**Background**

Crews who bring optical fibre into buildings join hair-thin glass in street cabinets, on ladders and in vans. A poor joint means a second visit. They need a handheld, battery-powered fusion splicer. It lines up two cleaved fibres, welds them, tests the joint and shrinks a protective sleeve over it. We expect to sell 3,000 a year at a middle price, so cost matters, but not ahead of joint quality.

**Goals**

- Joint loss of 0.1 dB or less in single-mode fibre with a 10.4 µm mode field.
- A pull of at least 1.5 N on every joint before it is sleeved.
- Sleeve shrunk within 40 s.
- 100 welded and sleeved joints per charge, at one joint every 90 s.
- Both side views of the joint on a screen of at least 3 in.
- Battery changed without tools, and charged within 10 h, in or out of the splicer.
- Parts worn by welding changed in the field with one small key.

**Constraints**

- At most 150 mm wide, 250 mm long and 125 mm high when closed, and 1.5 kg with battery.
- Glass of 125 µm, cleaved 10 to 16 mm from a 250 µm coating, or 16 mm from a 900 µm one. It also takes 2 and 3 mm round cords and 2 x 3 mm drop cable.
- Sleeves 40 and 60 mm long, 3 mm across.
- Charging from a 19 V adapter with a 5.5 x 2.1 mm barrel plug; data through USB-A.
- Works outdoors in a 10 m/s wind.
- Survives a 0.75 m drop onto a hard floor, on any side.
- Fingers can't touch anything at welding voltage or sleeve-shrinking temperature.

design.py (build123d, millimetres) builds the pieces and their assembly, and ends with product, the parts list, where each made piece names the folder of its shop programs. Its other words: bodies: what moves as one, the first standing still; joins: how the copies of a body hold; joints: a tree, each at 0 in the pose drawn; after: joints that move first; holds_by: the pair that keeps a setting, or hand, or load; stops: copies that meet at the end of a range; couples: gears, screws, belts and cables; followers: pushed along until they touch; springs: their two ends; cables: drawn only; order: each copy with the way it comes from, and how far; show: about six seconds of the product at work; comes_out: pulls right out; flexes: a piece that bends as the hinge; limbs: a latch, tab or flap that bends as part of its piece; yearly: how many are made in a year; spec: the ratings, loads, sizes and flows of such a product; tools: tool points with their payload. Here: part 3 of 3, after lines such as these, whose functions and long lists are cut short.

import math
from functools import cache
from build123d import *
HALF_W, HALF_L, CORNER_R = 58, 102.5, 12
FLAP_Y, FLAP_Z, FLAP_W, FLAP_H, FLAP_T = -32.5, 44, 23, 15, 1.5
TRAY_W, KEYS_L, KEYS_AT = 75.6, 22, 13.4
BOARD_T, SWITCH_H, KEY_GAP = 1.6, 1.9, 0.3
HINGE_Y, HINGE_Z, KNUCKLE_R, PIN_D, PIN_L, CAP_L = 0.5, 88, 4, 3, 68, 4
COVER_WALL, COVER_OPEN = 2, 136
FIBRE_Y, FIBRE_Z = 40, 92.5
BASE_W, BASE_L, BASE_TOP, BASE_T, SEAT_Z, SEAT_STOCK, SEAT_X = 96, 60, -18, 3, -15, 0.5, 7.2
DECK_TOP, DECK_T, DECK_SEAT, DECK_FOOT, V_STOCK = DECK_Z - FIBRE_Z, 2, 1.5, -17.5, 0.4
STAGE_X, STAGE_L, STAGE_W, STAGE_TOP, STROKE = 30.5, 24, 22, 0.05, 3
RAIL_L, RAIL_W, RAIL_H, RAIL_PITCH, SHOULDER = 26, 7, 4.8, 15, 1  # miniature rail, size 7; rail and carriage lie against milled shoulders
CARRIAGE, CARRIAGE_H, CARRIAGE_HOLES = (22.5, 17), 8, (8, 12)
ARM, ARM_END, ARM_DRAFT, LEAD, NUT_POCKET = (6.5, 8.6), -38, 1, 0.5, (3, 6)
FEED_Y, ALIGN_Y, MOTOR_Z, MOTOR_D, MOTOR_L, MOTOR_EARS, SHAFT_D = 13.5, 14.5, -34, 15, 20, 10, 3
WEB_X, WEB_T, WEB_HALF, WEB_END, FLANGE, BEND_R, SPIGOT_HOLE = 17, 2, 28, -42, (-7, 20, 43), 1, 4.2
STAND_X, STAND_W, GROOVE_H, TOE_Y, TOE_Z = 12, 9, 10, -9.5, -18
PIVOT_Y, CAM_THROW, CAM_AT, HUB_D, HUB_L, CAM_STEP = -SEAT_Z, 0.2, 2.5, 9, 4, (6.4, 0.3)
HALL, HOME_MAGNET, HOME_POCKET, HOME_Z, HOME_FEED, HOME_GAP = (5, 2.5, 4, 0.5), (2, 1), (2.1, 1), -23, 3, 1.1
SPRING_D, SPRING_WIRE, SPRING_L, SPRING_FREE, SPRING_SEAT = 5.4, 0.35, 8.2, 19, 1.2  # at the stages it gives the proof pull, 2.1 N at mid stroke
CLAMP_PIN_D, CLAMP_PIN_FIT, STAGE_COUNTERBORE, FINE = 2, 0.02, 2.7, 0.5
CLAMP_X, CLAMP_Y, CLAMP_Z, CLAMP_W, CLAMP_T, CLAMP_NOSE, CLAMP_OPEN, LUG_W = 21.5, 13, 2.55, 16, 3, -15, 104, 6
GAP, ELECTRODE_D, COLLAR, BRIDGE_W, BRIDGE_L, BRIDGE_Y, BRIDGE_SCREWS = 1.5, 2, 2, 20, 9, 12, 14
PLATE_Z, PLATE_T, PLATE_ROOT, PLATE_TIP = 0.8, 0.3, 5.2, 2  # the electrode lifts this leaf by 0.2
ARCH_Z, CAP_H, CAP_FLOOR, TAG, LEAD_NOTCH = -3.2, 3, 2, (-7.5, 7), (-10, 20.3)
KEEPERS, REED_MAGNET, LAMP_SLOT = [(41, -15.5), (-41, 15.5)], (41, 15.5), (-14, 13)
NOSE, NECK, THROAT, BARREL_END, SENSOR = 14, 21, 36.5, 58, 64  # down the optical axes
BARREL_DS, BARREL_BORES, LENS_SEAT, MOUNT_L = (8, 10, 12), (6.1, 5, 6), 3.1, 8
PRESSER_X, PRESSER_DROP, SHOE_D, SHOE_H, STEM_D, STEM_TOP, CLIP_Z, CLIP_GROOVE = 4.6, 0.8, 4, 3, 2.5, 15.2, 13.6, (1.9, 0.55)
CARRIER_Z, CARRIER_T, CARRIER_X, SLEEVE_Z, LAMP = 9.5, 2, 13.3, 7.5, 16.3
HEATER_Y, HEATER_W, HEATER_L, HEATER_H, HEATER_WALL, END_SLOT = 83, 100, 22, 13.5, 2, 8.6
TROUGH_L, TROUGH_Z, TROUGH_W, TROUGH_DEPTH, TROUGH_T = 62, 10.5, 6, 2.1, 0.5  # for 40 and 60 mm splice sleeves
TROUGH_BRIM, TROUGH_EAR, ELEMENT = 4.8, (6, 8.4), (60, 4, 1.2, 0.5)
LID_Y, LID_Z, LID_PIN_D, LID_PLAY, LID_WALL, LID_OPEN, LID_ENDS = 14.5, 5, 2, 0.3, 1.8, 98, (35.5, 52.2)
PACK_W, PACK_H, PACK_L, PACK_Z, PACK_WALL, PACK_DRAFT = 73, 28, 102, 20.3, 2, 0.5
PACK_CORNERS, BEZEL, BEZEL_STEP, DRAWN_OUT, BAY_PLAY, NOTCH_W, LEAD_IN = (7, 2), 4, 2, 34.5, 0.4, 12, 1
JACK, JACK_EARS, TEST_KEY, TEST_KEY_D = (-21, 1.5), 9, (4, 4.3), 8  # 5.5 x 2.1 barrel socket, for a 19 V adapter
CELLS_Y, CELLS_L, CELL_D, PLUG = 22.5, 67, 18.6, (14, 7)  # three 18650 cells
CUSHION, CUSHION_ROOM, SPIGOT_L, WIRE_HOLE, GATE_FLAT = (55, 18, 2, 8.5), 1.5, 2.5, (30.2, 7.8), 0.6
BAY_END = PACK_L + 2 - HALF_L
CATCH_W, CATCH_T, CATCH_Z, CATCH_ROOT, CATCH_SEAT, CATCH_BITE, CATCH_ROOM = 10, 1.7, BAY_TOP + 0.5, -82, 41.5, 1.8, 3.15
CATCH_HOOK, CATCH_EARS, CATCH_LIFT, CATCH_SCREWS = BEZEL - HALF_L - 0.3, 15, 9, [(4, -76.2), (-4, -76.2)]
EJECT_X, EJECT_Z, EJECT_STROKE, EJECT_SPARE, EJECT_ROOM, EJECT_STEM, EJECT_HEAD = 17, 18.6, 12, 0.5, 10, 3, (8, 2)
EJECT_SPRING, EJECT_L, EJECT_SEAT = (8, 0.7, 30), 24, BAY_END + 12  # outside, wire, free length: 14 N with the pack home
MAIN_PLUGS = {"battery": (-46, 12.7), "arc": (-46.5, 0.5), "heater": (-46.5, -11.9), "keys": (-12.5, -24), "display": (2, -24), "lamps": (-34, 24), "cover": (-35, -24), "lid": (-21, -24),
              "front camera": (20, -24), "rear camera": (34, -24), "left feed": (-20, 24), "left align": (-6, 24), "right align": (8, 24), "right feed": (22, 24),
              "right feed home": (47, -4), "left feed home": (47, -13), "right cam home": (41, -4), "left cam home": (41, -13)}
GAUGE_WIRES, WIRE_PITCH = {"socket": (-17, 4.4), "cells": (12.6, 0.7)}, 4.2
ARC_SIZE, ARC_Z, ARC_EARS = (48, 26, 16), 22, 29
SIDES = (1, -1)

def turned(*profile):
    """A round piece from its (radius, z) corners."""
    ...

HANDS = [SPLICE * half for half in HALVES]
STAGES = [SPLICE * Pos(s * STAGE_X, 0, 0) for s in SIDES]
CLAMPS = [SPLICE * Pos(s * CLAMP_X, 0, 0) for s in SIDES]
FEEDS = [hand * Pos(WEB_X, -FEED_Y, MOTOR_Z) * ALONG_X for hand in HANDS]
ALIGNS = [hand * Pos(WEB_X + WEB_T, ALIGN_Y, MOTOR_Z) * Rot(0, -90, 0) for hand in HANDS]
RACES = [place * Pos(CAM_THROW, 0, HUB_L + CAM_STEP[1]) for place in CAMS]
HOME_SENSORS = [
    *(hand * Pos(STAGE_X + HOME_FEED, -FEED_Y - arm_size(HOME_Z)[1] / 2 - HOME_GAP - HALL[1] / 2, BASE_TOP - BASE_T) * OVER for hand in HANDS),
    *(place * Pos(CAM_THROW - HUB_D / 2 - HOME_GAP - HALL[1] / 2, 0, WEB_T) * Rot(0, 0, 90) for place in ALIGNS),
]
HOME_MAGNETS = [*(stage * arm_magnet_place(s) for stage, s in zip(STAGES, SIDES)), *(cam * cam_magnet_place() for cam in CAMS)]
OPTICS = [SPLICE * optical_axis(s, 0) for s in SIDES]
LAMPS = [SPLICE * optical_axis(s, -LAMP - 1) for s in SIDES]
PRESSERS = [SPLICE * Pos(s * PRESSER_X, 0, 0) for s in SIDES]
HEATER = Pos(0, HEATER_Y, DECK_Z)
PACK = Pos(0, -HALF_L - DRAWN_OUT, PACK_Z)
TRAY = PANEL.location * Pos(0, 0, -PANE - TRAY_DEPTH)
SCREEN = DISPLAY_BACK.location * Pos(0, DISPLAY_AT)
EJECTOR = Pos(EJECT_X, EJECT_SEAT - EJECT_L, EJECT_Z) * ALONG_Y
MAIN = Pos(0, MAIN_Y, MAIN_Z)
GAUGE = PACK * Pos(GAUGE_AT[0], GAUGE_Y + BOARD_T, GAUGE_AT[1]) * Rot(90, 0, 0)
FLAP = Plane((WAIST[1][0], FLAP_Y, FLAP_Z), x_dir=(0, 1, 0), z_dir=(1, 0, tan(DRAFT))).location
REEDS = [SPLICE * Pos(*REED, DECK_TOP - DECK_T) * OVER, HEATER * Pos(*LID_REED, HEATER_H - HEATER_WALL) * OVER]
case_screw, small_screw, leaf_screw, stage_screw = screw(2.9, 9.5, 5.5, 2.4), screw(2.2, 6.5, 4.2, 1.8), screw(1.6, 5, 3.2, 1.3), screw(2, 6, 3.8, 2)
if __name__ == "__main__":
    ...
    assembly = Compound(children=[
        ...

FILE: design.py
        *[hand * Pos(s * BRIDGE_SCREWS / 2, BRIDGE_Y, PLATE_Z) * turned((1, -4), (1.5, -4), (1.5, 0), (1, 0)) for hand in HANDS for s in SIDES],  # Insert
        *[hand * Pos(s * BRIDGE_SCREWS / 2, BRIDGE_Y, PLATE_Z + PLATE_T + CAP_FLOOR) * stage_screw for hand in HANDS for s in SIDES],  # Electrode screw
    ])


def made(name, material, finish, **more):
    return {name: {"folder": name.lower().replace(" ", "_"), "material": material, "finish": finish, **more}}


def unit(name, bought, material, finish, grams, **more):
    return {name: {"bought": bought, "material": material, "finish": finish, "grams": grams, **more}}


def thread(male, d, pitch, start, end):
    return {"male": male, "d": d, "pitch": pitch, "from": list(start), "to": list(end)}

def copies(name, *numbers):
    return [f"{name}-{k}" for k in numbers]


def put(names, way=(0, 0, 1), travel=30, **more):
    return {"put": [names] if isinstance(names, str) else names, "from": list(way), "travel": travel, **more}


def point(place, x=0.0, y=0.0, z=0.0):
    return [round(v, 2) for v in (place * Pos(x, y, z)).position]


def way(place, x=0.0, y=0.0, z=1.0):
    return [round(v, 4) for v in (place * Pos(x, y, z)).position - place.position]


YELLOW, BLACK, RUBBER = "#f5dc00 plastic", "#26282b plastic", "#24282b rubber"
UP, DOWN, LEFT, RIGHT, FRONT, BACK = (0, 0, 1), (0, 0, -1), (-1, 0, 0), (1, 0, 0), (0, -1, 0), (0, 1, 0)
FEED_UNIT = "geared stepper motor 15 mm, 5 V 0.25 A, 1:50, with M3 x 22 lead screw"
ALIGN_UNIT = "geared stepper motor 15 mm, 5 V 0.25 A, 1:300, D shaft 3 mm"
RAIL_UNIT = "profile rail and carriage miniature 7, standard, 26 long, tapped from below"
SIDE_NAMES = [(1, "right", "Right stage-1"), (2, "left", "Left stage-1")]


def drive_steps(k):
    """One side's two motors, built on their bracket."""
    feed, align = FEEDS[k - 1], ALIGNS[k - 1]
    return [
        put(f"Motor bracket-{k}"),
        put([f"Feed motor-{k}", f"Lead screw-{k}"], way(feed, z=-1)), put(copies("Motor screw", 2 * k - 1, 2 * k), way(feed, z=-1)),
        put([f"Aligning motor-{k}", f"Aligning shaft-{k}"], way(align, z=-1)), put(copies("Motor screw", 2 * k + 3, 2 * k + 4), way(align, z=-1)),
        put(f"Home sensor-{k + 2}", way(align)),
        {"group": f"cam {k}", "steps": [put(f"Cam-{k}"), put([f"Inner ring-{k}", f"Outer ring-{k}"], way(align)), put(f"Home magnet-{k + 2}", DOWN)]},
        put(f"@cam {k}", way(align)), put(f"Set screw-{k}", UP, 20),
        put(f"Return spring-{k}", way(feed)), put(f"Lead nut-{k}", way(feed)),
    ]


def cable(d, finish, *path, body="housing"):
    """A cable through (x, y, z) points; a point that rides on another body ends in that body's name."""
    at = [Vector(p[:3]) for p in path]
    ways = [(b - a).normalized() for a, b in zip(at[:1] + at, at[1:] + at[-1:])]
    return {"d": d, "finish": finish, "through": [[(*p[3:], body)[0], list(p[:3]), [round(v, 3) for v in w]] for p, w in zip(path, ways)]}


def from_plug(name, x=0.0, y=0.0):
    return [point(MAIN * Pos(*MAIN_PLUGS[name]), x, y, BOARD_T + z) for z in (3, 11)]


def to_gauge(name, x=0.0, y=0.0):
    return [point(GAUGE * Pos(*GAUGE_WIRES[name]), x * WIRE_PITCH, y * WIRE_PITCH, depth) for depth in (-5, 0)]


def lamp_lead(s):
    """Its loop under the slot gives the 17 mm that the open cover draws up."""
    x, y = LAMP_SLOT[0] + s, LAMP_SLOT[1]
    return [*from_plug("lamps", -0.6 * s), (x - 20, -29, 58), (x - 15, -38, 61), (x - 8, -34, 66), (x - 9, -22, 68), (x - 10, -10, 62), (x - 8, -2, 52), (x - 4, 5, 57), (x - 1, 6, 72), (x, 9, 78), (x, y, 81), (x, y, 85), (x, 17, 91), (x, 12, 95, "cover"), (x + 5, 18, 103, "cover")]


LEADS = [(1, "red rubber"), (-1, "black rubber")]
MOTOR_BELLIES = dict(zip(("right feed", "left feed", "right align", "left align"), (point(Pos(0, 0, -MOTOR_D / 2) * place, z=-MOTOR_L / 2) for place in (*FEEDS, *ALIGNS))))
ARC_LEAD = [(TAG[0], BRIDGE_Y + TAG[1], 1), (*LEAD_NOTCH, -5), (*LEAD_NOTCH, -11.5), (-11, 26, -15), (-13, 33.5, -20),
            (-13, 30, -43), (-24, 32, -60), (-30, 27, -70), (-34, 18, -67), (-30, 12, -53), (-24, 10, -46), (-17, 9, -48), (-16, 9, ARC_Z + ARC_SIZE[2] - FIBRE_Z)]
HEATER_WAY = [(-42, -40, 61), (-42, 0, 54), (-44, 20, 46), (-36, 72, 50), (-12, 86, 72), (0, HEATER_Y, 78), point(HEATER, 0, 0, TROUGH_Z - TROUGH_DEPTH - ELEMENT[2])]
PACK_WAY = [(-40, -24, 57), (-34, -8, 50), (-30, 6, 43), (-20, 15, 28), (0, 15, PACK_Z), (0, BAY_END + 6, PACK_Z)]
HOME_WAYS = {"right feed home": [(46, -41, 63), (46, -26, 64), (49, -6, 43), (48, 4, 39), (44, 13, 45), (38, 12, 62)], "left feed home": [(10, -34, 60), (-26, -8, 56), (-46, 24, 50), (-46, 66, 58)],
             "right cam home": [(39, -42, 62), (37, -26, 66), (37, -9, 59), (37, 16, 43), (33, 36, 40), (18, 48, 45)], "left cam home": [(32, -51, 66), (9, -33, 66), (-9, -13, 57), (-9, 9, 43), (-12, 20, 45)]}
MOTOR_WAYS = [[(24, -16, 63), (30, -6, 62), (30, 6, 44), (11, 18, 43)], [(-19, -15, 65), (-16, -2, 65), (-12, 10, 43), (-8, 37, 41)],
              [(12, -17, 63), (16, -7, 63), (13, 1, 47), (15, 11, 40)], [(-9, -18, 65), (-12, -9, 66), (-12, -2, 57), (-14, 9, 39)]]
CAMERA_WAY = [(22, -63, 59), (29, -39, 66), (30, -14, 63), (22, -5, 54)]
DISPLAY_WAY = [(5, -73, 58), (17, -84, 59), (26, -81, 61), (25, -71, 62), (8, -59, 56)]
KEYS_WAY = [(-18, -72, 58), (-29, -81, 57), (-29, -91, 50), (-17, -93, 45), (-4, -85, 49)]
PACK_TAIL = [(CELL_D / 2, CELLS_Y + CELLS_L - 8, -7), (8, CELLS_Y + CELLS_L + 1, -10.1), (5, PACK_L - 8, -6), (4, PACK_L - 6, 0)]
CELL_WAY = [(1.35 * CELL_D, CELLS_Y + 10, 6.6), (WIRE_HOLE[0], CELLS_Y + 5, WIRE_HOLE[1]), (WIRE_HOLE[0], CELLS_Y - 5, WIRE_HOLE[1])]
CABLES = [  # the leads to the top lie in loops, so that they are plugged while it is lifted off the lower shell
    *(lead for s, colour in LEADS for lead in (
        cable(1.6, colour, *from_plug("battery", 0, 4 * s), *((x + 4 * s, y, z) for x, y, z in PACK_WAY)),
        cable(1.4, colour, *from_plug("arc", 0, 2 + s), (-38 + s, -24, 60), (-36 + s, 0, 50), (-18 + 2 * s, 16, 32), (-18 + 2 * s, FIBRE_Y - ARC_SIZE[1] / 2, 32)),
        cable(1.4, colour, *from_plug("heater", 0, 2 + s), *((x + 2 * s, y, z) for x, y, z in HEATER_WAY)),
        cable(0.8, colour, *from_plug("cover", 0.6 * s), (0, -52 + s, 58), (44 + s, -12, 58), (51 + s, 30, 62), (51 + s, 55, 75), point(REEDS[0], 4, 0.6 * s, 1.3)),
        cable(0.8, colour, *from_plug("lid", 0.6 * s), *((x + 4 + s, y, z) for x, y, z in HEATER_WAY[:-1]), *(point(HEATER, x, y + 0.6 * s, z) for x, y, z in ((6, 1, 1), (28, 7, 4), (35, 7.2, 9))), point(REEDS[1], -4, -0.6 * s, 1.3)),
        cable(1.6, colour, *(point(PACK, s * x, y, z) for x, y, z in PACK_TAIL), body="battery"),
        cable(1.2, colour, *(point(PACK, x, y, z + 0.7 * s) for x, y, z in CELL_WAY), *to_gauge("cells", -s), body="battery"),
        cable(1.2, colour, point(PACK, JACK[0], PACK_WALL + 13, JACK[1] + 2 * s), point(PACK, -14, 17, 3 + 2 * s), *to_gauge("socket", 0, s / 2), body="battery"),
    )),
    *(cable(2, "white rubber", *(point(hand, *p) for p in ARC_LEAD)) for hand in HANDS),
    *(cable(2, "grey rubber", *from_plug(name), *path, (x, y - 4, z - 6), (x, y, z)) for (name, (x, y, z)), path in zip(MOTOR_BELLIES.items(), MOTOR_WAYS)),
    cable(2.5, "grey rubber", *from_plug("front camera"), *CAMERA_WAY, point(OPTICS[1], 10, 0, SENSOR + 0.8)),
    cable(2.5, "grey rubber", *from_plug("rear camera"), (38, -24, 54), (40, 20, 44), (34, 72, 44), (16, 86, 46.5), point(OPTICS[0], 10, 0, SENSOR + 0.8)),
    cable(2.5, "grey rubber", *from_plug("display"), *DISPLAY_WAY, point(SCREEN, 0, -18, -10), point(SCREEN, 0, -18)),
    cable(2, "grey rubber", *from_plug("keys"), *KEYS_WAY, point(TRAY, 0, KEYS_AT, -10), point(TRAY, 0, KEYS_AT, -2)),
    cable(1.2, "white rubber", *from_plug("heater", 0, -2), *HEATER_WAY),  # two cores, for the heater's thermistor
    cable(1.2, "white rubber", *from_plug("battery"), *PACK_WAY),  # the pack's thermistor
    cable(1.2, "white rubber", *(point(PACK, x - 4, y, z) for x, y, z in PACK_TAIL), body="battery"),
    cable(0.8, "white rubber", *(point(PACK, x + 1, y, z) for x, y, z in CELL_WAY), *to_gauge("cells"), body="battery"),  # the charger's thermistor
    cable(1.4, "white rubber", *from_plug("arc", 0, -2), (-35, -24, 60), (-33, 0, 50), (-12, 16, 32), (-12, FIBRE_Y - ARC_SIZE[1] / 2, 32)),  # two cores: the arc's set point and its measured current
    *(cable(1.4, "grey rubber", *from_plug(name), *path, point(sensor, z=HALL[2])) for (name, path), sensor in zip(HOME_WAYS.items(), HOME_SENSORS)),  # three cores
    cable(0.8, "red rubber", *lamp_lead(1), (*point(LAMPS[0], 1.3, 0, -3.5), "cover")),
    cable(0.8, "red rubber", point(LAMPS[0], -1.3, 0, -3.5), (-1, FIBRE_Y, 108.6), point(LAMPS[1], 1.3, 0, -3.5), body="cover"),
    cable(0.8, "black rubber", *lamp_lead(-1), (-6, 30, 107.5, "cover"), (-5, 48, 108, "cover"), (*point(LAMPS[1], -1.3, 0, -3.5), "cover")),
]

product = {
    "name": "Handheld optical fibre fusion splicer",
    "yearly": 3000,
    "pieces": {
        **made("Lower shell", "PC-ABS V0", "#34373b plastic"), **made("Upper shell", "PC-ABS V0", YELLOW),
        **made("Front bumper right", "rubber EPDM", RUBBER), **made("Front bumper left", "rubber EPDM", RUBBER),
        **made("Rear bumper", "rubber EPDM", RUBBER), **made("Foot", "rubber EPDM", RUBBER), **made("USB flap", "rubber EPDM", RUBBER),
        **made("Window", "acrylic", "#060607 plastic"), **made("Keypad", "silicone", "#9a9ea3 rubber"),
        **made("Key board", "FR4", "green"), **made("Main board", "FR4", "green"), **made("Gauge board", "FR4", "green"),
        **made("Display bar", "ABS V0", BLACK), **made("Ejector", "acetal (POM)", BLACK), **made("Ejector spring", "spring steel", "steel"),
        **made("Battery catch", "PC-ABS", YELLOW), **made("Wind cover", "PC-ABS V0", BLACK), **made("Cover cap", "rubber EPDM", RUBBER),
        **made("Hinge pin", "stainless steel 303", "stainless steel"), **made("Pin cap", "acetal (POM)", BLACK),
        **made("Presser carrier", "PBT-GF30 V0", BLACK), **made("Presser foot", "PPS-GF40", BLACK),
        **made("Base", "aluminium A380", "aluminium"), **made("Deck plate", "PBT-GF30 V0", BLACK),
        **made("Right stage", "aluminium A380", "aluminium"), **made("Left stage", "aluminium A380", "aluminium"),
        **made("Clamp lid", "zinc", "nickel"), **made("Clamp pad", "rubber FKM", "black rubber"), **made("Jacket pad", "foam", "black foam"), **made("Seal", "foam", "black foam"),
        **made("Motor bracket", "steel DC01", "zinc steel"), **made("Cam", "brass C360", "brass"),
        **made("Groove stand", "aluminium 6061-T6", "aluminium"), **made("Flexure", "stainless spring steel 301", "stainless steel", flexible=True),
        **made("Flexure clamp", "stainless steel 304", "stainless steel"),
        **made("Return spring", "spring steel", "steel"), **made("Presser spring", "stainless steel 304", "stainless steel"),
        **made("Electrode plate", "stainless spring steel 301", "nickel", flexible=True), **made("Electrode cap", "PBT-GF30 V0", BLACK),
        **made("Barrel", "aluminium 6061-T6", "black anodised aluminium", threads=[thread(True, 10, FINE, (0, 0, NECK), (0, 0, THROAT - 1.5)), thread(True, 12, FINE, (0, 0, BARREL_END - MOUNT_L), (0, 0, BARREL_END))]),
        **made("Heater body", "PPS-GF40", BLACK), **made("Trough", "aluminium 5052-H32", "aluminium"), **made("Heater lid", "PC V0", "#2b2a28 plastic"),
        **made("Battery case", "ABS V0", BLACK), **made("Battery face", "ABS V0", "#3a3d42 plastic"),
        **made("Gauge mat", "silicone", "#9a9ea3 rubber"), **made("Cell cushion", "foam", "black foam"), **made("Cell stop", "ABS V0", BLACK),
        **unit("Display", "3.5 in colour TFT display module, 320 x 240, SPI, 5 V 0.5 W", "glass", "black glass", 32),
        **unit("Arc module", "potted arc supply module, 12 V 12 W in, 4 kV trigger, regulated 8 to 20 mA, with set-point input and current monitor", "epoxy", "black plastic", 45),
        **unit("Camera", "CMOS camera module 20 x 20, SPI and I2C, 5 V 0.2 W, M12 x 0.5 holder", "plastic", "black plastic", 4, threads=[thread(False, 12, FINE, (0, 0, -12), (0, 0, BARREL_END - SENSOR))]),
        **unit("Cover switch", "moulded reed switch, normally open, 10 W", "epoxy", "black plastic", 0.2),
        **unit("Home sensor", "Hall switch in a moulded housing, 5 V, open drain, with leads", "epoxy", "black plastic", 0.2),
        **unit("Presser tip", "lapped zirconia disc 4 x 1", "ceramic", "white plastic", 0.08),
        **unit("Lens", "achromatic doublet 6 mm, f 12 mm, coated", "glass", "clear glass", 0.25),
        **unit("Electrode", "tungsten splicer electrode 2 x 18 with collar", "tungsten", "steel", 1.2),
        **unit("V-groove", "zirconia V-groove block for 125 micron fibre", "ceramic", "#2f62c9 plastic", 2),
        **unit("Feed motor", FEED_UNIT, "steel", "zinc steel", 14), **unit("Lead screw", FEED_UNIT, "stainless steel", "stainless steel", 1.3, threads=[thread(True, 3, LEAD, (0, 0, 3), (0, 0, 22))]),
        **unit("Aligning motor", ALIGN_UNIT, "steel", "zinc steel", 14), **unit("Aligning shaft", ALIGN_UNIT, "stainless steel", "stainless steel", 0.7),
        **unit("Rail", RAIL_UNIT, "bearing steel", "ground steel", 6, threads=[thread(False, 3, 0.5, (s * RAIL_PITCH / 2, 0, 0), (s * RAIL_PITCH / 2, 0, RAIL_H)) for s in SIDES]),
        **unit("Carriage", RAIL_UNIT, "bearing steel", "ground steel", 10, threads=[thread(False, 2, 0.4, point(p, z=CARRIAGE_H), point(p, z=CARRIAGE_H - 2.5)) for p in GridLocations(*CARRIAGE_HOLES, 2, 2)]),
        **unit("Heating element", "ceramic heating strip 9 V 22 W with thermistor and thermal fuse 240 C", "ceramic", "white plastic", 1.2),
        **unit("Cells", "lithium-ion battery 3 x 18650, 11.1 V 3.4 Ah, with protection circuit and two thermistors", "lithium cell", "blue plastic", 150),
        **unit("Charging socket", "DC barrel socket 5.5 x 2.1 with screw ears, 24 V 3 A", "pbt", "black plastic", 3),
        **unit("Bay connector", "snap-in battery blade plug, 3 poles, 5 A", "nylon", "black plastic", 1.5),
        **unit("Pack connector", "snap-in battery blade socket, 3 poles, 5 A, float 1", "nylon", "black plastic", 1.5),

        "Lamp": {"bought": "LED 3", "finish": "red"}, "Magnet": {"bought": "MAGNET 4x2"}, "Clamp magnet": {"bought": "MAGNET 6x3"}, "Insert": {"bought": "INSERT M2x4"},
        "Clamp pin": {"bought": f"ISO2338 2x{CLAMP_W}"}, **unit("Lid pin", "round-head pin 2 x 6, steel, DIN 660", "mild steel", "zinc steel", 0.2),

        "Lead nut": {"bought": "ISO4032 M3", "material": "brass", "finish": "brass"}, "Presser clip": {"bought": "DIN6799 1.9"}, "Set screw": {"bought": "ISO4026 M2x3"},
        "Inner ring": {"bought": "BEARING 685"}, "Outer ring": {"bought": "BEARING 685"}, "Home magnet": {"bought": "MAGNET 2x1"}, "Ejector clip": {"bought": "DIN6799 1.9"},
        "Trough screw": {"bought": "TAPPING 2.2x4.5"}, "Case screw": {"bought": "TAPPING 2.9x9.5"}, "Small screw": {"bought": "TAPPING 2.2x6.5"}, "Rail screw": {"bought": "ISO4762 M3x12"},
        "Motor screw": {"bought": "ISO7045 M2x3"}, "Flexure screw": {"bought": "ISO7045 M1.6x5"}, "Deck screw": {"bought": "ISO7045 M2x4"},
        "Stage screw": {"bought": "ISO4762 M2x6"}, "Electrode screw": {"bought": "ISO4762 M2x6"},
    },
    "bodies": {
        "housing": ["Lower shell-1"],
        "cover": ["Wind cover-1", "Cover cap-1", "Presser carrier-1", "Lamp-1", "Lamp-2", *copies("Magnet", 3, 4, 5), *copies("Small screw", 3, 4), *copies("Presser spring", 1, 2), *copies("Seal", 3, 4)],
        "heater lid": ["Heater lid-1", "Magnet-6", *copies("Clamp magnet", 7, 8), *copies("Seal", 7, 8)],
        "ejector": ["Ejector-1", "Ejector spring-1", "Ejector clip-1"],
        "battery": ["Battery case-1", "Battery face-1", "Gauge mat-1", "Gauge board-1", "Charging socket-1", "Cells-1", "Cell stop-1", "Pack connector-1", *copies("Cell cushion", 1, 2), *copies("Small screw", 7, 8, 9, 10)],
        **{body: names for k, side, stage_name in SIDE_NAMES for body, names in {
            f"{side} screw": [f"Lead screw-{k}"],
            f"{side} stage": [stage_name, f"Carriage-{k}", f"Lead nut-{k}", f"Clamp pin-{k}", f"Clamp magnet-{k}", f"Home magnet-{k}", *copies("Stage screw", *range(4 * k - 3, 4 * k + 1))],
            f"{side} clamp": [f"Clamp lid-{k}", f"Clamp pad-{k}", f"Jacket pad-{k}", f"Clamp magnet-{k + 2}"],
            f"{side} cam": [f"Cam-{k}", f"Aligning shaft-{k}", f"Set screw-{k}", f"Inner ring-{k}", f"Home magnet-{k + 2}"],
            f"{side} roller": [f"Outer ring-{k}"],
            f"{side} stand": [f"Groove stand-{k}", f"V-groove-{k}", f"Flexure clamp-{k}", *copies("Flexure screw", 2 * k - 1, 2 * k)],
            f"{side} presser": [f"Presser foot-{k}", f"Presser tip-{k}", f"Presser clip-{k}"],
        }.items()},
    },
    "joins": [  # thread lock holds the barrels and cameras once focused, and the set, motor, rail, stage and flexure screws; it has no join
        *([name, "Lower shell-1", how] for name in ("Front bumper right-1", "Front bumper left-1", "Rear bumper-1", "Rear bumper-2") for how in ("snap", "glue")),
        ["Cover cap-1", "Wind cover-1", "glue"],
        ["USB flap-1", "Upper shell-1", "snap"], ["Bay connector-1", "Lower shell-1", "snap"], ["Pack connector-1", "Battery case-1", "snap"],
        *([name, "Upper shell-1", "glue"] for name in ("Window-1", "Display-1", "Key board-1")),  # double-sided tape
        ["Battery face-1", "Battery case-1", "weld"],  # ultrasonic; the face's energy director is left off
        ["Heating element-1", "Trough-1", "glue"],  # heat-conducting silicone for 260 C, which gives as the trough grows
        ["Cover switch-1", "Deck plate-1", "glue"], ["Cover switch-2", "Heater body-1", "glue"], ["Ejector clip-1", "Ejector-1", "snap"],
        *([f"Magnet-{k + 1}", holder, "glue"] for k, holder in enumerate([*2 * ["Deck plate-1"], *3 * ["Wind cover-1"], "Heater lid-1"])),
        *([name, "Deck plate-1", "press"] for name in copies("Insert", 1, 2, 3, 4)),  # set in hot
        *(join for k, side, stage_name in SIDE_NAMES for join in (
            [f"Foot-{k}", "Lower shell-1", "glue"], [f"Pin cap-{k}", "Hinge pin-1", "press"], [f"Lamp-{k}", "Presser carrier-1", "glue"],
            [f"Clamp pin-{k}", stage_name, "press"], [f"Lid pin-{k}", "Heater body-1", "glue"], [f"Presser clip-{k}", f"Presser foot-{k}", "snap"],
            [f"Clamp magnet-{k}", stage_name, "glue"], [f"Clamp magnet-{k + 2}", f"Clamp lid-{k}", "glue"],
            [f"Clamp magnet-{k + 4}", "Heater body-1", "glue"], [f"Clamp magnet-{k + 6}", "Heater lid-1", "glue"],
            [f"Clamp pad-{k}", f"Clamp lid-{k}", "glue"], [f"Jacket pad-{k}", f"Clamp lid-{k}", "glue"], [f"Presser tip-{k}", f"Presser foot-{k}", "glue"],
            *([f"Seal-{k + 2 * n}", holder, "glue"] for n, holder in enumerate(("Upper shell-1", "Wind cover-1", "Heater body-1", "Heater lid-1"))),
            [f"Home sensor-{k}", "Base-1", "glue"], [f"Home sensor-{k + 2}", f"Motor bracket-{k}", "glue"],
            [f"Home magnet-{k}", stage_name, "glue"], [f"Home magnet-{k + 2}", f"Cam-{k}", "glue"], [f"Inner ring-{k}", f"Cam-{k}", "glue"],
            [f"Flexure-{k}", f"Groove stand-{k}", "glue"], [f"Flexure-{k}", "Base-1", "glue"],  # epoxy under the clamps, so that a knock can't turn the stand
            [f"V-groove-{k}", f"Groove stand-{k}", "glue"],  # bonded last, on a master pin that lies in both stages' Vs, with the cams at home
            [f"Lens-{k}", f"Barrel-{k}", "glue"], [f"Cell cushion-{k}", "Cells-1", "glue"],
        )),
    ],
    "joints": [
        {"name": "cover", "type": "hinge", "on": "housing", "moves": "cover", "at": [0, HINGE_Y, HINGE_Z], "axis": RIGHT, "range": [0, COVER_OPEN], "holds_by": ["Magnet-4", "Magnet-2"]},
        {"name": "heater lid", "type": "hinge", "on": "housing", "moves": "heater lid", "at": point(HEATER, 0, LID_Y, LID_Z), "axis": LEFT, "range": [0, LID_OPEN], "holds_by": ["Clamp magnet-7", "Clamp magnet-5"]},
        {"name": "battery", "type": "slide", "on": "housing", "moves": "battery", "at": [0, -HALF_L, PACK_Z], "axis": FRONT, "range": [-DRAWN_OUT, PACK_L - DRAWN_OUT], "comes_out": True,
         "after": {"catch": CATCH_LIFT}, "holds_by": ["Battery catch-1", "Battery case-1"]},
        {"name": "ejector", "type": "slide", "on": "housing", "moves": "ejector", "at": [EJECT_X, EJECT_SEAT, EJECT_Z], "axis": BACK, "range": [0, EJECT_STROKE + EJECT_SPARE]},
        *(joint for k, side, _ in SIDE_NAMES for joint in (
            {"name": f"{side} screw", "type": "hinge", "on": "housing", "moves": f"{side} screw", "at": point(FEEDS[k - 1]), "axis": way(FEEDS[k - 1]), "range": [-180 * STROKE / LEAD, 180 * STROKE / LEAD]},
            {"name": f"{side} feed", "type": "slide", "on": "housing", "moves": f"{side} stage", "at": point(STAGES[k - 1], z=SEAT_Z + RAIL_H), "axis": way(FEEDS[k - 1], z=-1), "range": [-STROKE / 2, STROKE / 2]},
            {"name": f"{side} clamp", "type": "hinge", "on": f"{side} stage", "moves": f"{side} clamp", "at": point(CLAMPS[k - 1], 0, CLAMP_Y, CLAMP_Z), "axis": LEFT, "range": [0, CLAMP_OPEN],
             "after": {"cover": COVER_OPEN}, "holds_by": [f"Clamp magnet-{k + 2}", f"Clamp magnet-{k}"]},
            {"name": f"{side} cam", "type": "hinge", "on": "housing", "moves": f"{side} cam", "at": point(ALIGNS[k - 1]), "axis": way(ALIGNS[k - 1])},
            {"name": f"{side} roller", "type": "hinge", "on": f"{side} cam", "moves": f"{side} roller", "at": point(RACES[k - 1]), "axis": way(RACES[k - 1])},
            # The cam's range; a knock can lift the stand 3 degrees, to its stop. The flexure bends along its length, not about one line
            {"name": f"{side} align", "type": "hinge", "on": "housing", "moves": f"{side} stand", "at": point(HANDS[k - 1], STAND_X, PIVOT_Y, SEAT_Z), "axis": way(HANDS[k - 1], 1, 0, 0), "range": [-0.7, 0.7], "flexes": f"Flexure-{k}"},
            # The working range; a finger can push the foot about 1.5 further
            {"name": f"{side} presser", "type": "slide", "on": "cover", "moves": f"{side} presser", "at": point(PRESSERS[k - 1], z=CARRIER_Z), "axis": UP, "range": [-PRESSER_DROP, 0.5]},
        )),
    ],
    "limbs": [
        {"name": "catch", "of": "Battery catch-1", "box": [[-CATCH_W, -110, 30], [CATCH_W, CATCH_ROOT - 0.5, CATCH_SEAT]], "at": [0, CATCH_ROOT - 0.5, CATCH_Z + CATCH_T / 2], "axis": LEFT, "range": [0, CATCH_LIFT]},
        {"name": "flap", "of": "USB flap-1", "box": [[-FLAP_W, -FLAP_H, -3], [6.6, FLAP_H, 4]], "at": point(FLAP, 6.6, 0, FLAP_T / 2), "axis": way(FLAP, 0, 1, 0), "range": [0, 100]},
    ],
    "stops": [
        {"joint": "cover", "at": 0, "between": ["Wind cover-1", "Upper shell-1"]}, {"joint": "cover", "at": COVER_OPEN, "between": ["Wind cover-1", "Upper shell-1"]},
        {"joint": "heater lid", "at": 0, "between": ["Heater lid-1", "Heater body-1"]}, {"joint": "heater lid", "at": LID_OPEN, "between": ["Heater lid-1", "Heater body-1"]},
        {"joint": "battery", "at": -DRAWN_OUT, "between": ["Pack connector-1", "Bay connector-1"]}, {"joint": "catch", "at": CATCH_LIFT, "between": ["catch", "Upper shell-1"]},
        {"joint": "ejector", "at": 0, "between": ["Ejector clip-1", "Lower shell-1"]}, {"joint": "ejector", "at": EJECT_STROKE + EJECT_SPARE, "between": ["Ejector-1", "Lower shell-1"]},
        *(stop for k, side, stage_name in SIDE_NAMES for stop in (
            *({"joint": f"{side} feed", "at": s * STROKE / 2, "between": [stage_name, "Base-1"]} for s in SIDES),
            *({"joint": f"{side} clamp", "at": angle, "between": [f"Clamp {part}-{k}", stage_name]} for part, angle in (("pad", 0), ("lid", CLAMP_OPEN))),
            {"joint": f"{side} presser", "at": -PRESSER_DROP, "between": [f"Presser clip-{k}", "Presser carrier-1"]},
        )),
    ],
    "couples": [{"follows": f"{side} feed", "drive": f"{side} screw", "ratio": LEAD / 360, "between": [f"Lead nut-{k}", f"Lead screw-{k}"]} for k, side, _ in SIDE_NAMES],
    "followers": [
        *({"joint": f"{side} align", "between": [f"Groove stand-{k}", f"Outer ring-{k}"], "toward": 1} for k, side, _ in SIDE_NAMES),
        *({"joint": f"{side} presser", "between": [f"Presser tip-{k}", f"V-groove-{k}"], "toward": -1} for k, side, _ in SIDE_NAMES),
        {"joint": "catch", "between": ["catch", "Battery case-1"], "toward": -1}, {"joint": "ejector", "between": ["Ejector-1", "Battery case-1"], "toward": -1},
    ],
    "springs": [spring for k, side, _ in SIDE_NAMES for spring in (
        {"copy": f"Return spring-{k}", "from": ["housing", point(FEEDS[k - 1], z=WEB_T)], "to": [f"{side} stage", point(FEEDS[k - 1], z=WEB_T + SPRING_L)]},
        {"copy": f"Return spring-{k + 2}", "from": [f"{side} stand", point(HANDS[k - 1], STAND_X, TOE_Y, TOE_Z - SPRING_SEAT)], "to": ["housing", point(HANDS[k - 1], STAND_X, TOE_Y, DECK_TOP - DECK_T)]},
        {"copy": f"Presser spring-{k}", "from": [f"{side} presser", point(PRESSERS[k - 1], z=SHOE_H)], "to": ["cover", point(PRESSERS[k - 1], z=SLEEVE_Z)]},
    )] + [{"copy": "Ejector spring-1", "from": ["ejector", point(EJECTOR)], "to": ["housing", point(EJECTOR, z=EJECT_L)]}],
    "cables": CABLES,
    "spec": {
        "volts": 11.1, "watts": 37, "grams": 1170, "size": [247, 131, 120], "hot": {"Heating element-1": 200},
        "mates": [["Main board-1", "USB-A"], ["Charging socket-1", "DC barrel 5.5 x 2.1"]],
        "amps": {"Electrode plate-1": 0.02},
        "swap": {"pull": list(FRONT), "grip": "Battery face-1", "release": "catch", "tools": False},
        "work": [{"drive": f"{side} screw", "by": "motor", "out": f"{side} feed", "travel": STROKE, "newtons": 2, "rated": 30} for _, side, _ in SIDE_NAMES],  # the screw feeds; backing off, it leaves the pull to the spring
    },
    "order": [
        put("Lower shell-1"), put("Bay connector-1", FRONT, 110), put("Battery catch-1"), put(copies("Small screw", 1, 2)),
        put("Ejector spring-1", FRONT, 120), put("Ejector-1", FRONT, 130), put("Ejector clip-1"),
        put(["Main board-1", "Arc module-1"], UP, 60), put(copies("Case screw", *range(9, 15)), UP, 60),
        {"group": "top", "steps": [
            put("Upper shell-1"), put("Display-1", way(TRAY, z=-1), 60), put("Display bar-1", DOWN, 60), put(copies("Small screw", 5, 6), DOWN, 60),
            put("Key board-1", way(TRAY)), put("Keypad-1", way(TRAY)), put("Window-1", way(TRAY)), put("USB flap-1", RIGHT), put(copies("Seal", 1, 2)),
            {"group": "heater", "steps": [
                put("Heater body-1"), {"group": "trough", "steps": [put("Trough-1"), put("Heating element-1", DOWN)]}, put("@trough", DOWN),
                put([*copies("Trough screw", 1, 2), "Cover switch-2"], DOWN), put([*copies("Clamp magnet", 5, 6), *copies("Seal", 5, 6)]),
                {"group": "lid", "steps": [put("Heater lid-1"), put(["Magnet-6", *copies("Clamp magnet", 7, 8), *copies("Seal", 7, 8)], DOWN)]}, put("@lid"), put("Lid pin-1", RIGHT), put("Lid pin-2", LEFT),
            ]},
            put("@heater"), put(copies("Case screw", 15, 16), DOWN, 60),
            {"group": "alignment unit", "steps": [
                put("Base-1"), put(copies("Home sensor", 1, 2), DOWN),
                *(step for k, side, _ in SIDE_NAMES for step in (
                    put([f"Rail-{k}", f"Carriage-{k}"]), {"group": f"{side} drive", "steps": drive_steps(k)}, put(f"@{side} drive", DOWN), put(copies("Rail screw", 2 * k - 1, 2 * k), DOWN, 40),
                    {"group": f"{side} stand", "steps": [put(f"Groove stand-{k}"), put(f"Flexure-{k}"), put(f"Flexure clamp-{k}"), put(copies("Flexure screw", 2 * k - 1, 2 * k))]},
                    put(f"@{side} stand", UP, 45), put(f"Flexure clamp-{k + 2}"), put([*copies("Flexure screw", 2 * k + 3, 2 * k + 4), f"Return spring-{k + 2}"]),
                    {"group": f"{side} microscope", "steps": [put(f"Barrel-{k}"), put(f"Lens-{k}", way(OPTICS[k - 1], z=-1)), put(f"Camera-{k}", way(OPTICS[k - 1]))]},
                    put(f"@{side} microscope", way(OPTICS[k - 1]), 45),
                )),
                {"group": "deck", "steps": [put("Deck plate-1"), put([*copies("Insert", 1, 2, 3, 4), *copies("Magnet", 1, 2)]), put("Cover switch-1", DOWN)]}, put("@deck"), put(copies("Deck screw", 1, 2, 3, 4)),
                *(step for k, side, stage_name in SIDE_NAMES for step in (
                    {"group": f"{side} stage", "steps": [put(stage_name), put(f"Home magnet-{k}", way(HOME_MAGNETS[k - 1])), put(f"Clamp magnet-{k}")]},
                    put(f"@{side} stage", UP, 45), put(copies("Stage screw", *range(4 * k - 3, 4 * k + 1))),  # a slotted shim holds the return spring back while the fork goes over the nut
                )),
                put(copies("V-groove", 1, 2)),
                *(step for k, side, _ in SIDE_NAMES for step in (
                    {"group": f"{side} clamp", "steps": [put(f"Clamp lid-{k}"), put([f"Clamp pad-{k}", f"Jacket pad-{k}", f"Clamp magnet-{k + 2}"], DOWN)]}, put(f"@{side} clamp"), put(f"Clamp pin-{k}", way(FEEDS[k - 1])),
                )),
                *(put(copies(name, 1, 2)) for name in ("Electrode", "Electrode plate", "Electrode cap")), put(copies("Electrode screw", 1, 2, 3, 4)),
            ]},
            put("@alignment unit", DOWN, 70), put(copies("Case screw", 5, 6, 7, 8), DOWN, 60),
            {"group": "wind cover", "steps": [
                put("Wind cover-1"), put("Cover cap-1"),
                {"group": "pressers", "steps": [
                    put("Presser carrier-1"), put(copies("Presser spring", 1, 2), DOWN), put(copies("Presser foot", 1, 2), DOWN), put(copies("Presser tip", 1, 2), DOWN), put(copies("Presser clip", 1, 2), FRONT, 12),
                    *(put(f"Lamp-{k + 1}", way(lamp, z=-1)) for k, lamp in enumerate(LAMPS)),
                ]},
                put("@pressers", DOWN, 40), put([*copies("Small screw", 3, 4), *copies("Magnet", 3, 4, 5), *copies("Seal", 3, 4)], DOWN),
            ]},
            put("@wind cover"), put("Hinge pin-1", RIGHT, 95), put("Pin cap-1", RIGHT), put("Pin cap-2", LEFT),
        ]},
        put("@top", UP, 60), put(copies("Case screw", 1, 2, 3, 4), DOWN, 80), put(copies("Foot", 1, 2), DOWN, 15),
        put("Front bumper right-1", (1, -1, 0), 45), put("Front bumper left-1", (-1, -1, 0), 45), put("Rear bumper-1", (1, 1, 0)), put("Rear bumper-2", (-1, 1, 0)),
        {"group": "battery", "steps": [
            put("Battery case-1"), put("Pack connector-1", BACK),
            {"group": "cells", "steps": [put("Cells-1"), put("Cell cushion-1", FRONT), put("Cell cushion-2", BACK)]}, put("@cells", FRONT, 100), put("Cell stop-1", FRONT),
            {"group": "face", "steps": [put("Battery face-1"), put(["Gauge mat-1", "Charging socket-1"], BACK), put("Gauge board-1", BACK), put(copies("Small screw", 7, 8, 9, 10), BACK)]}, put("@face", FRONT),
        ]},
        put("@battery", FRONT, 80),
    ],
    "show": [
        {"move": {"battery": -DRAWN_OUT, "cover": COVER_OPEN}, "seconds": 1.2},
        {"move": {"right clamp": CLAMP_OPEN, "left clamp": CLAMP_OPEN, "right screw": -1080, "left screw": -1080}, "seconds": 0.8},
        {"move": {"right clamp": 0, "left clamp": 0}, "seconds": 0.6},
        {"move": {"right screw": 1080, "left screw": 1080, "right cam": 360, "left cam": 360}, "seconds": 1},
        {"move": {"cover": 0}, "seconds": 0.9},
        {"light": True, "seconds": 0.4},
        {"move": {"heater lid": LID_OPEN}, "seconds": 0.7},
        {"move": {"heater lid": 0}, "seconds": 0.6},
    ],
}
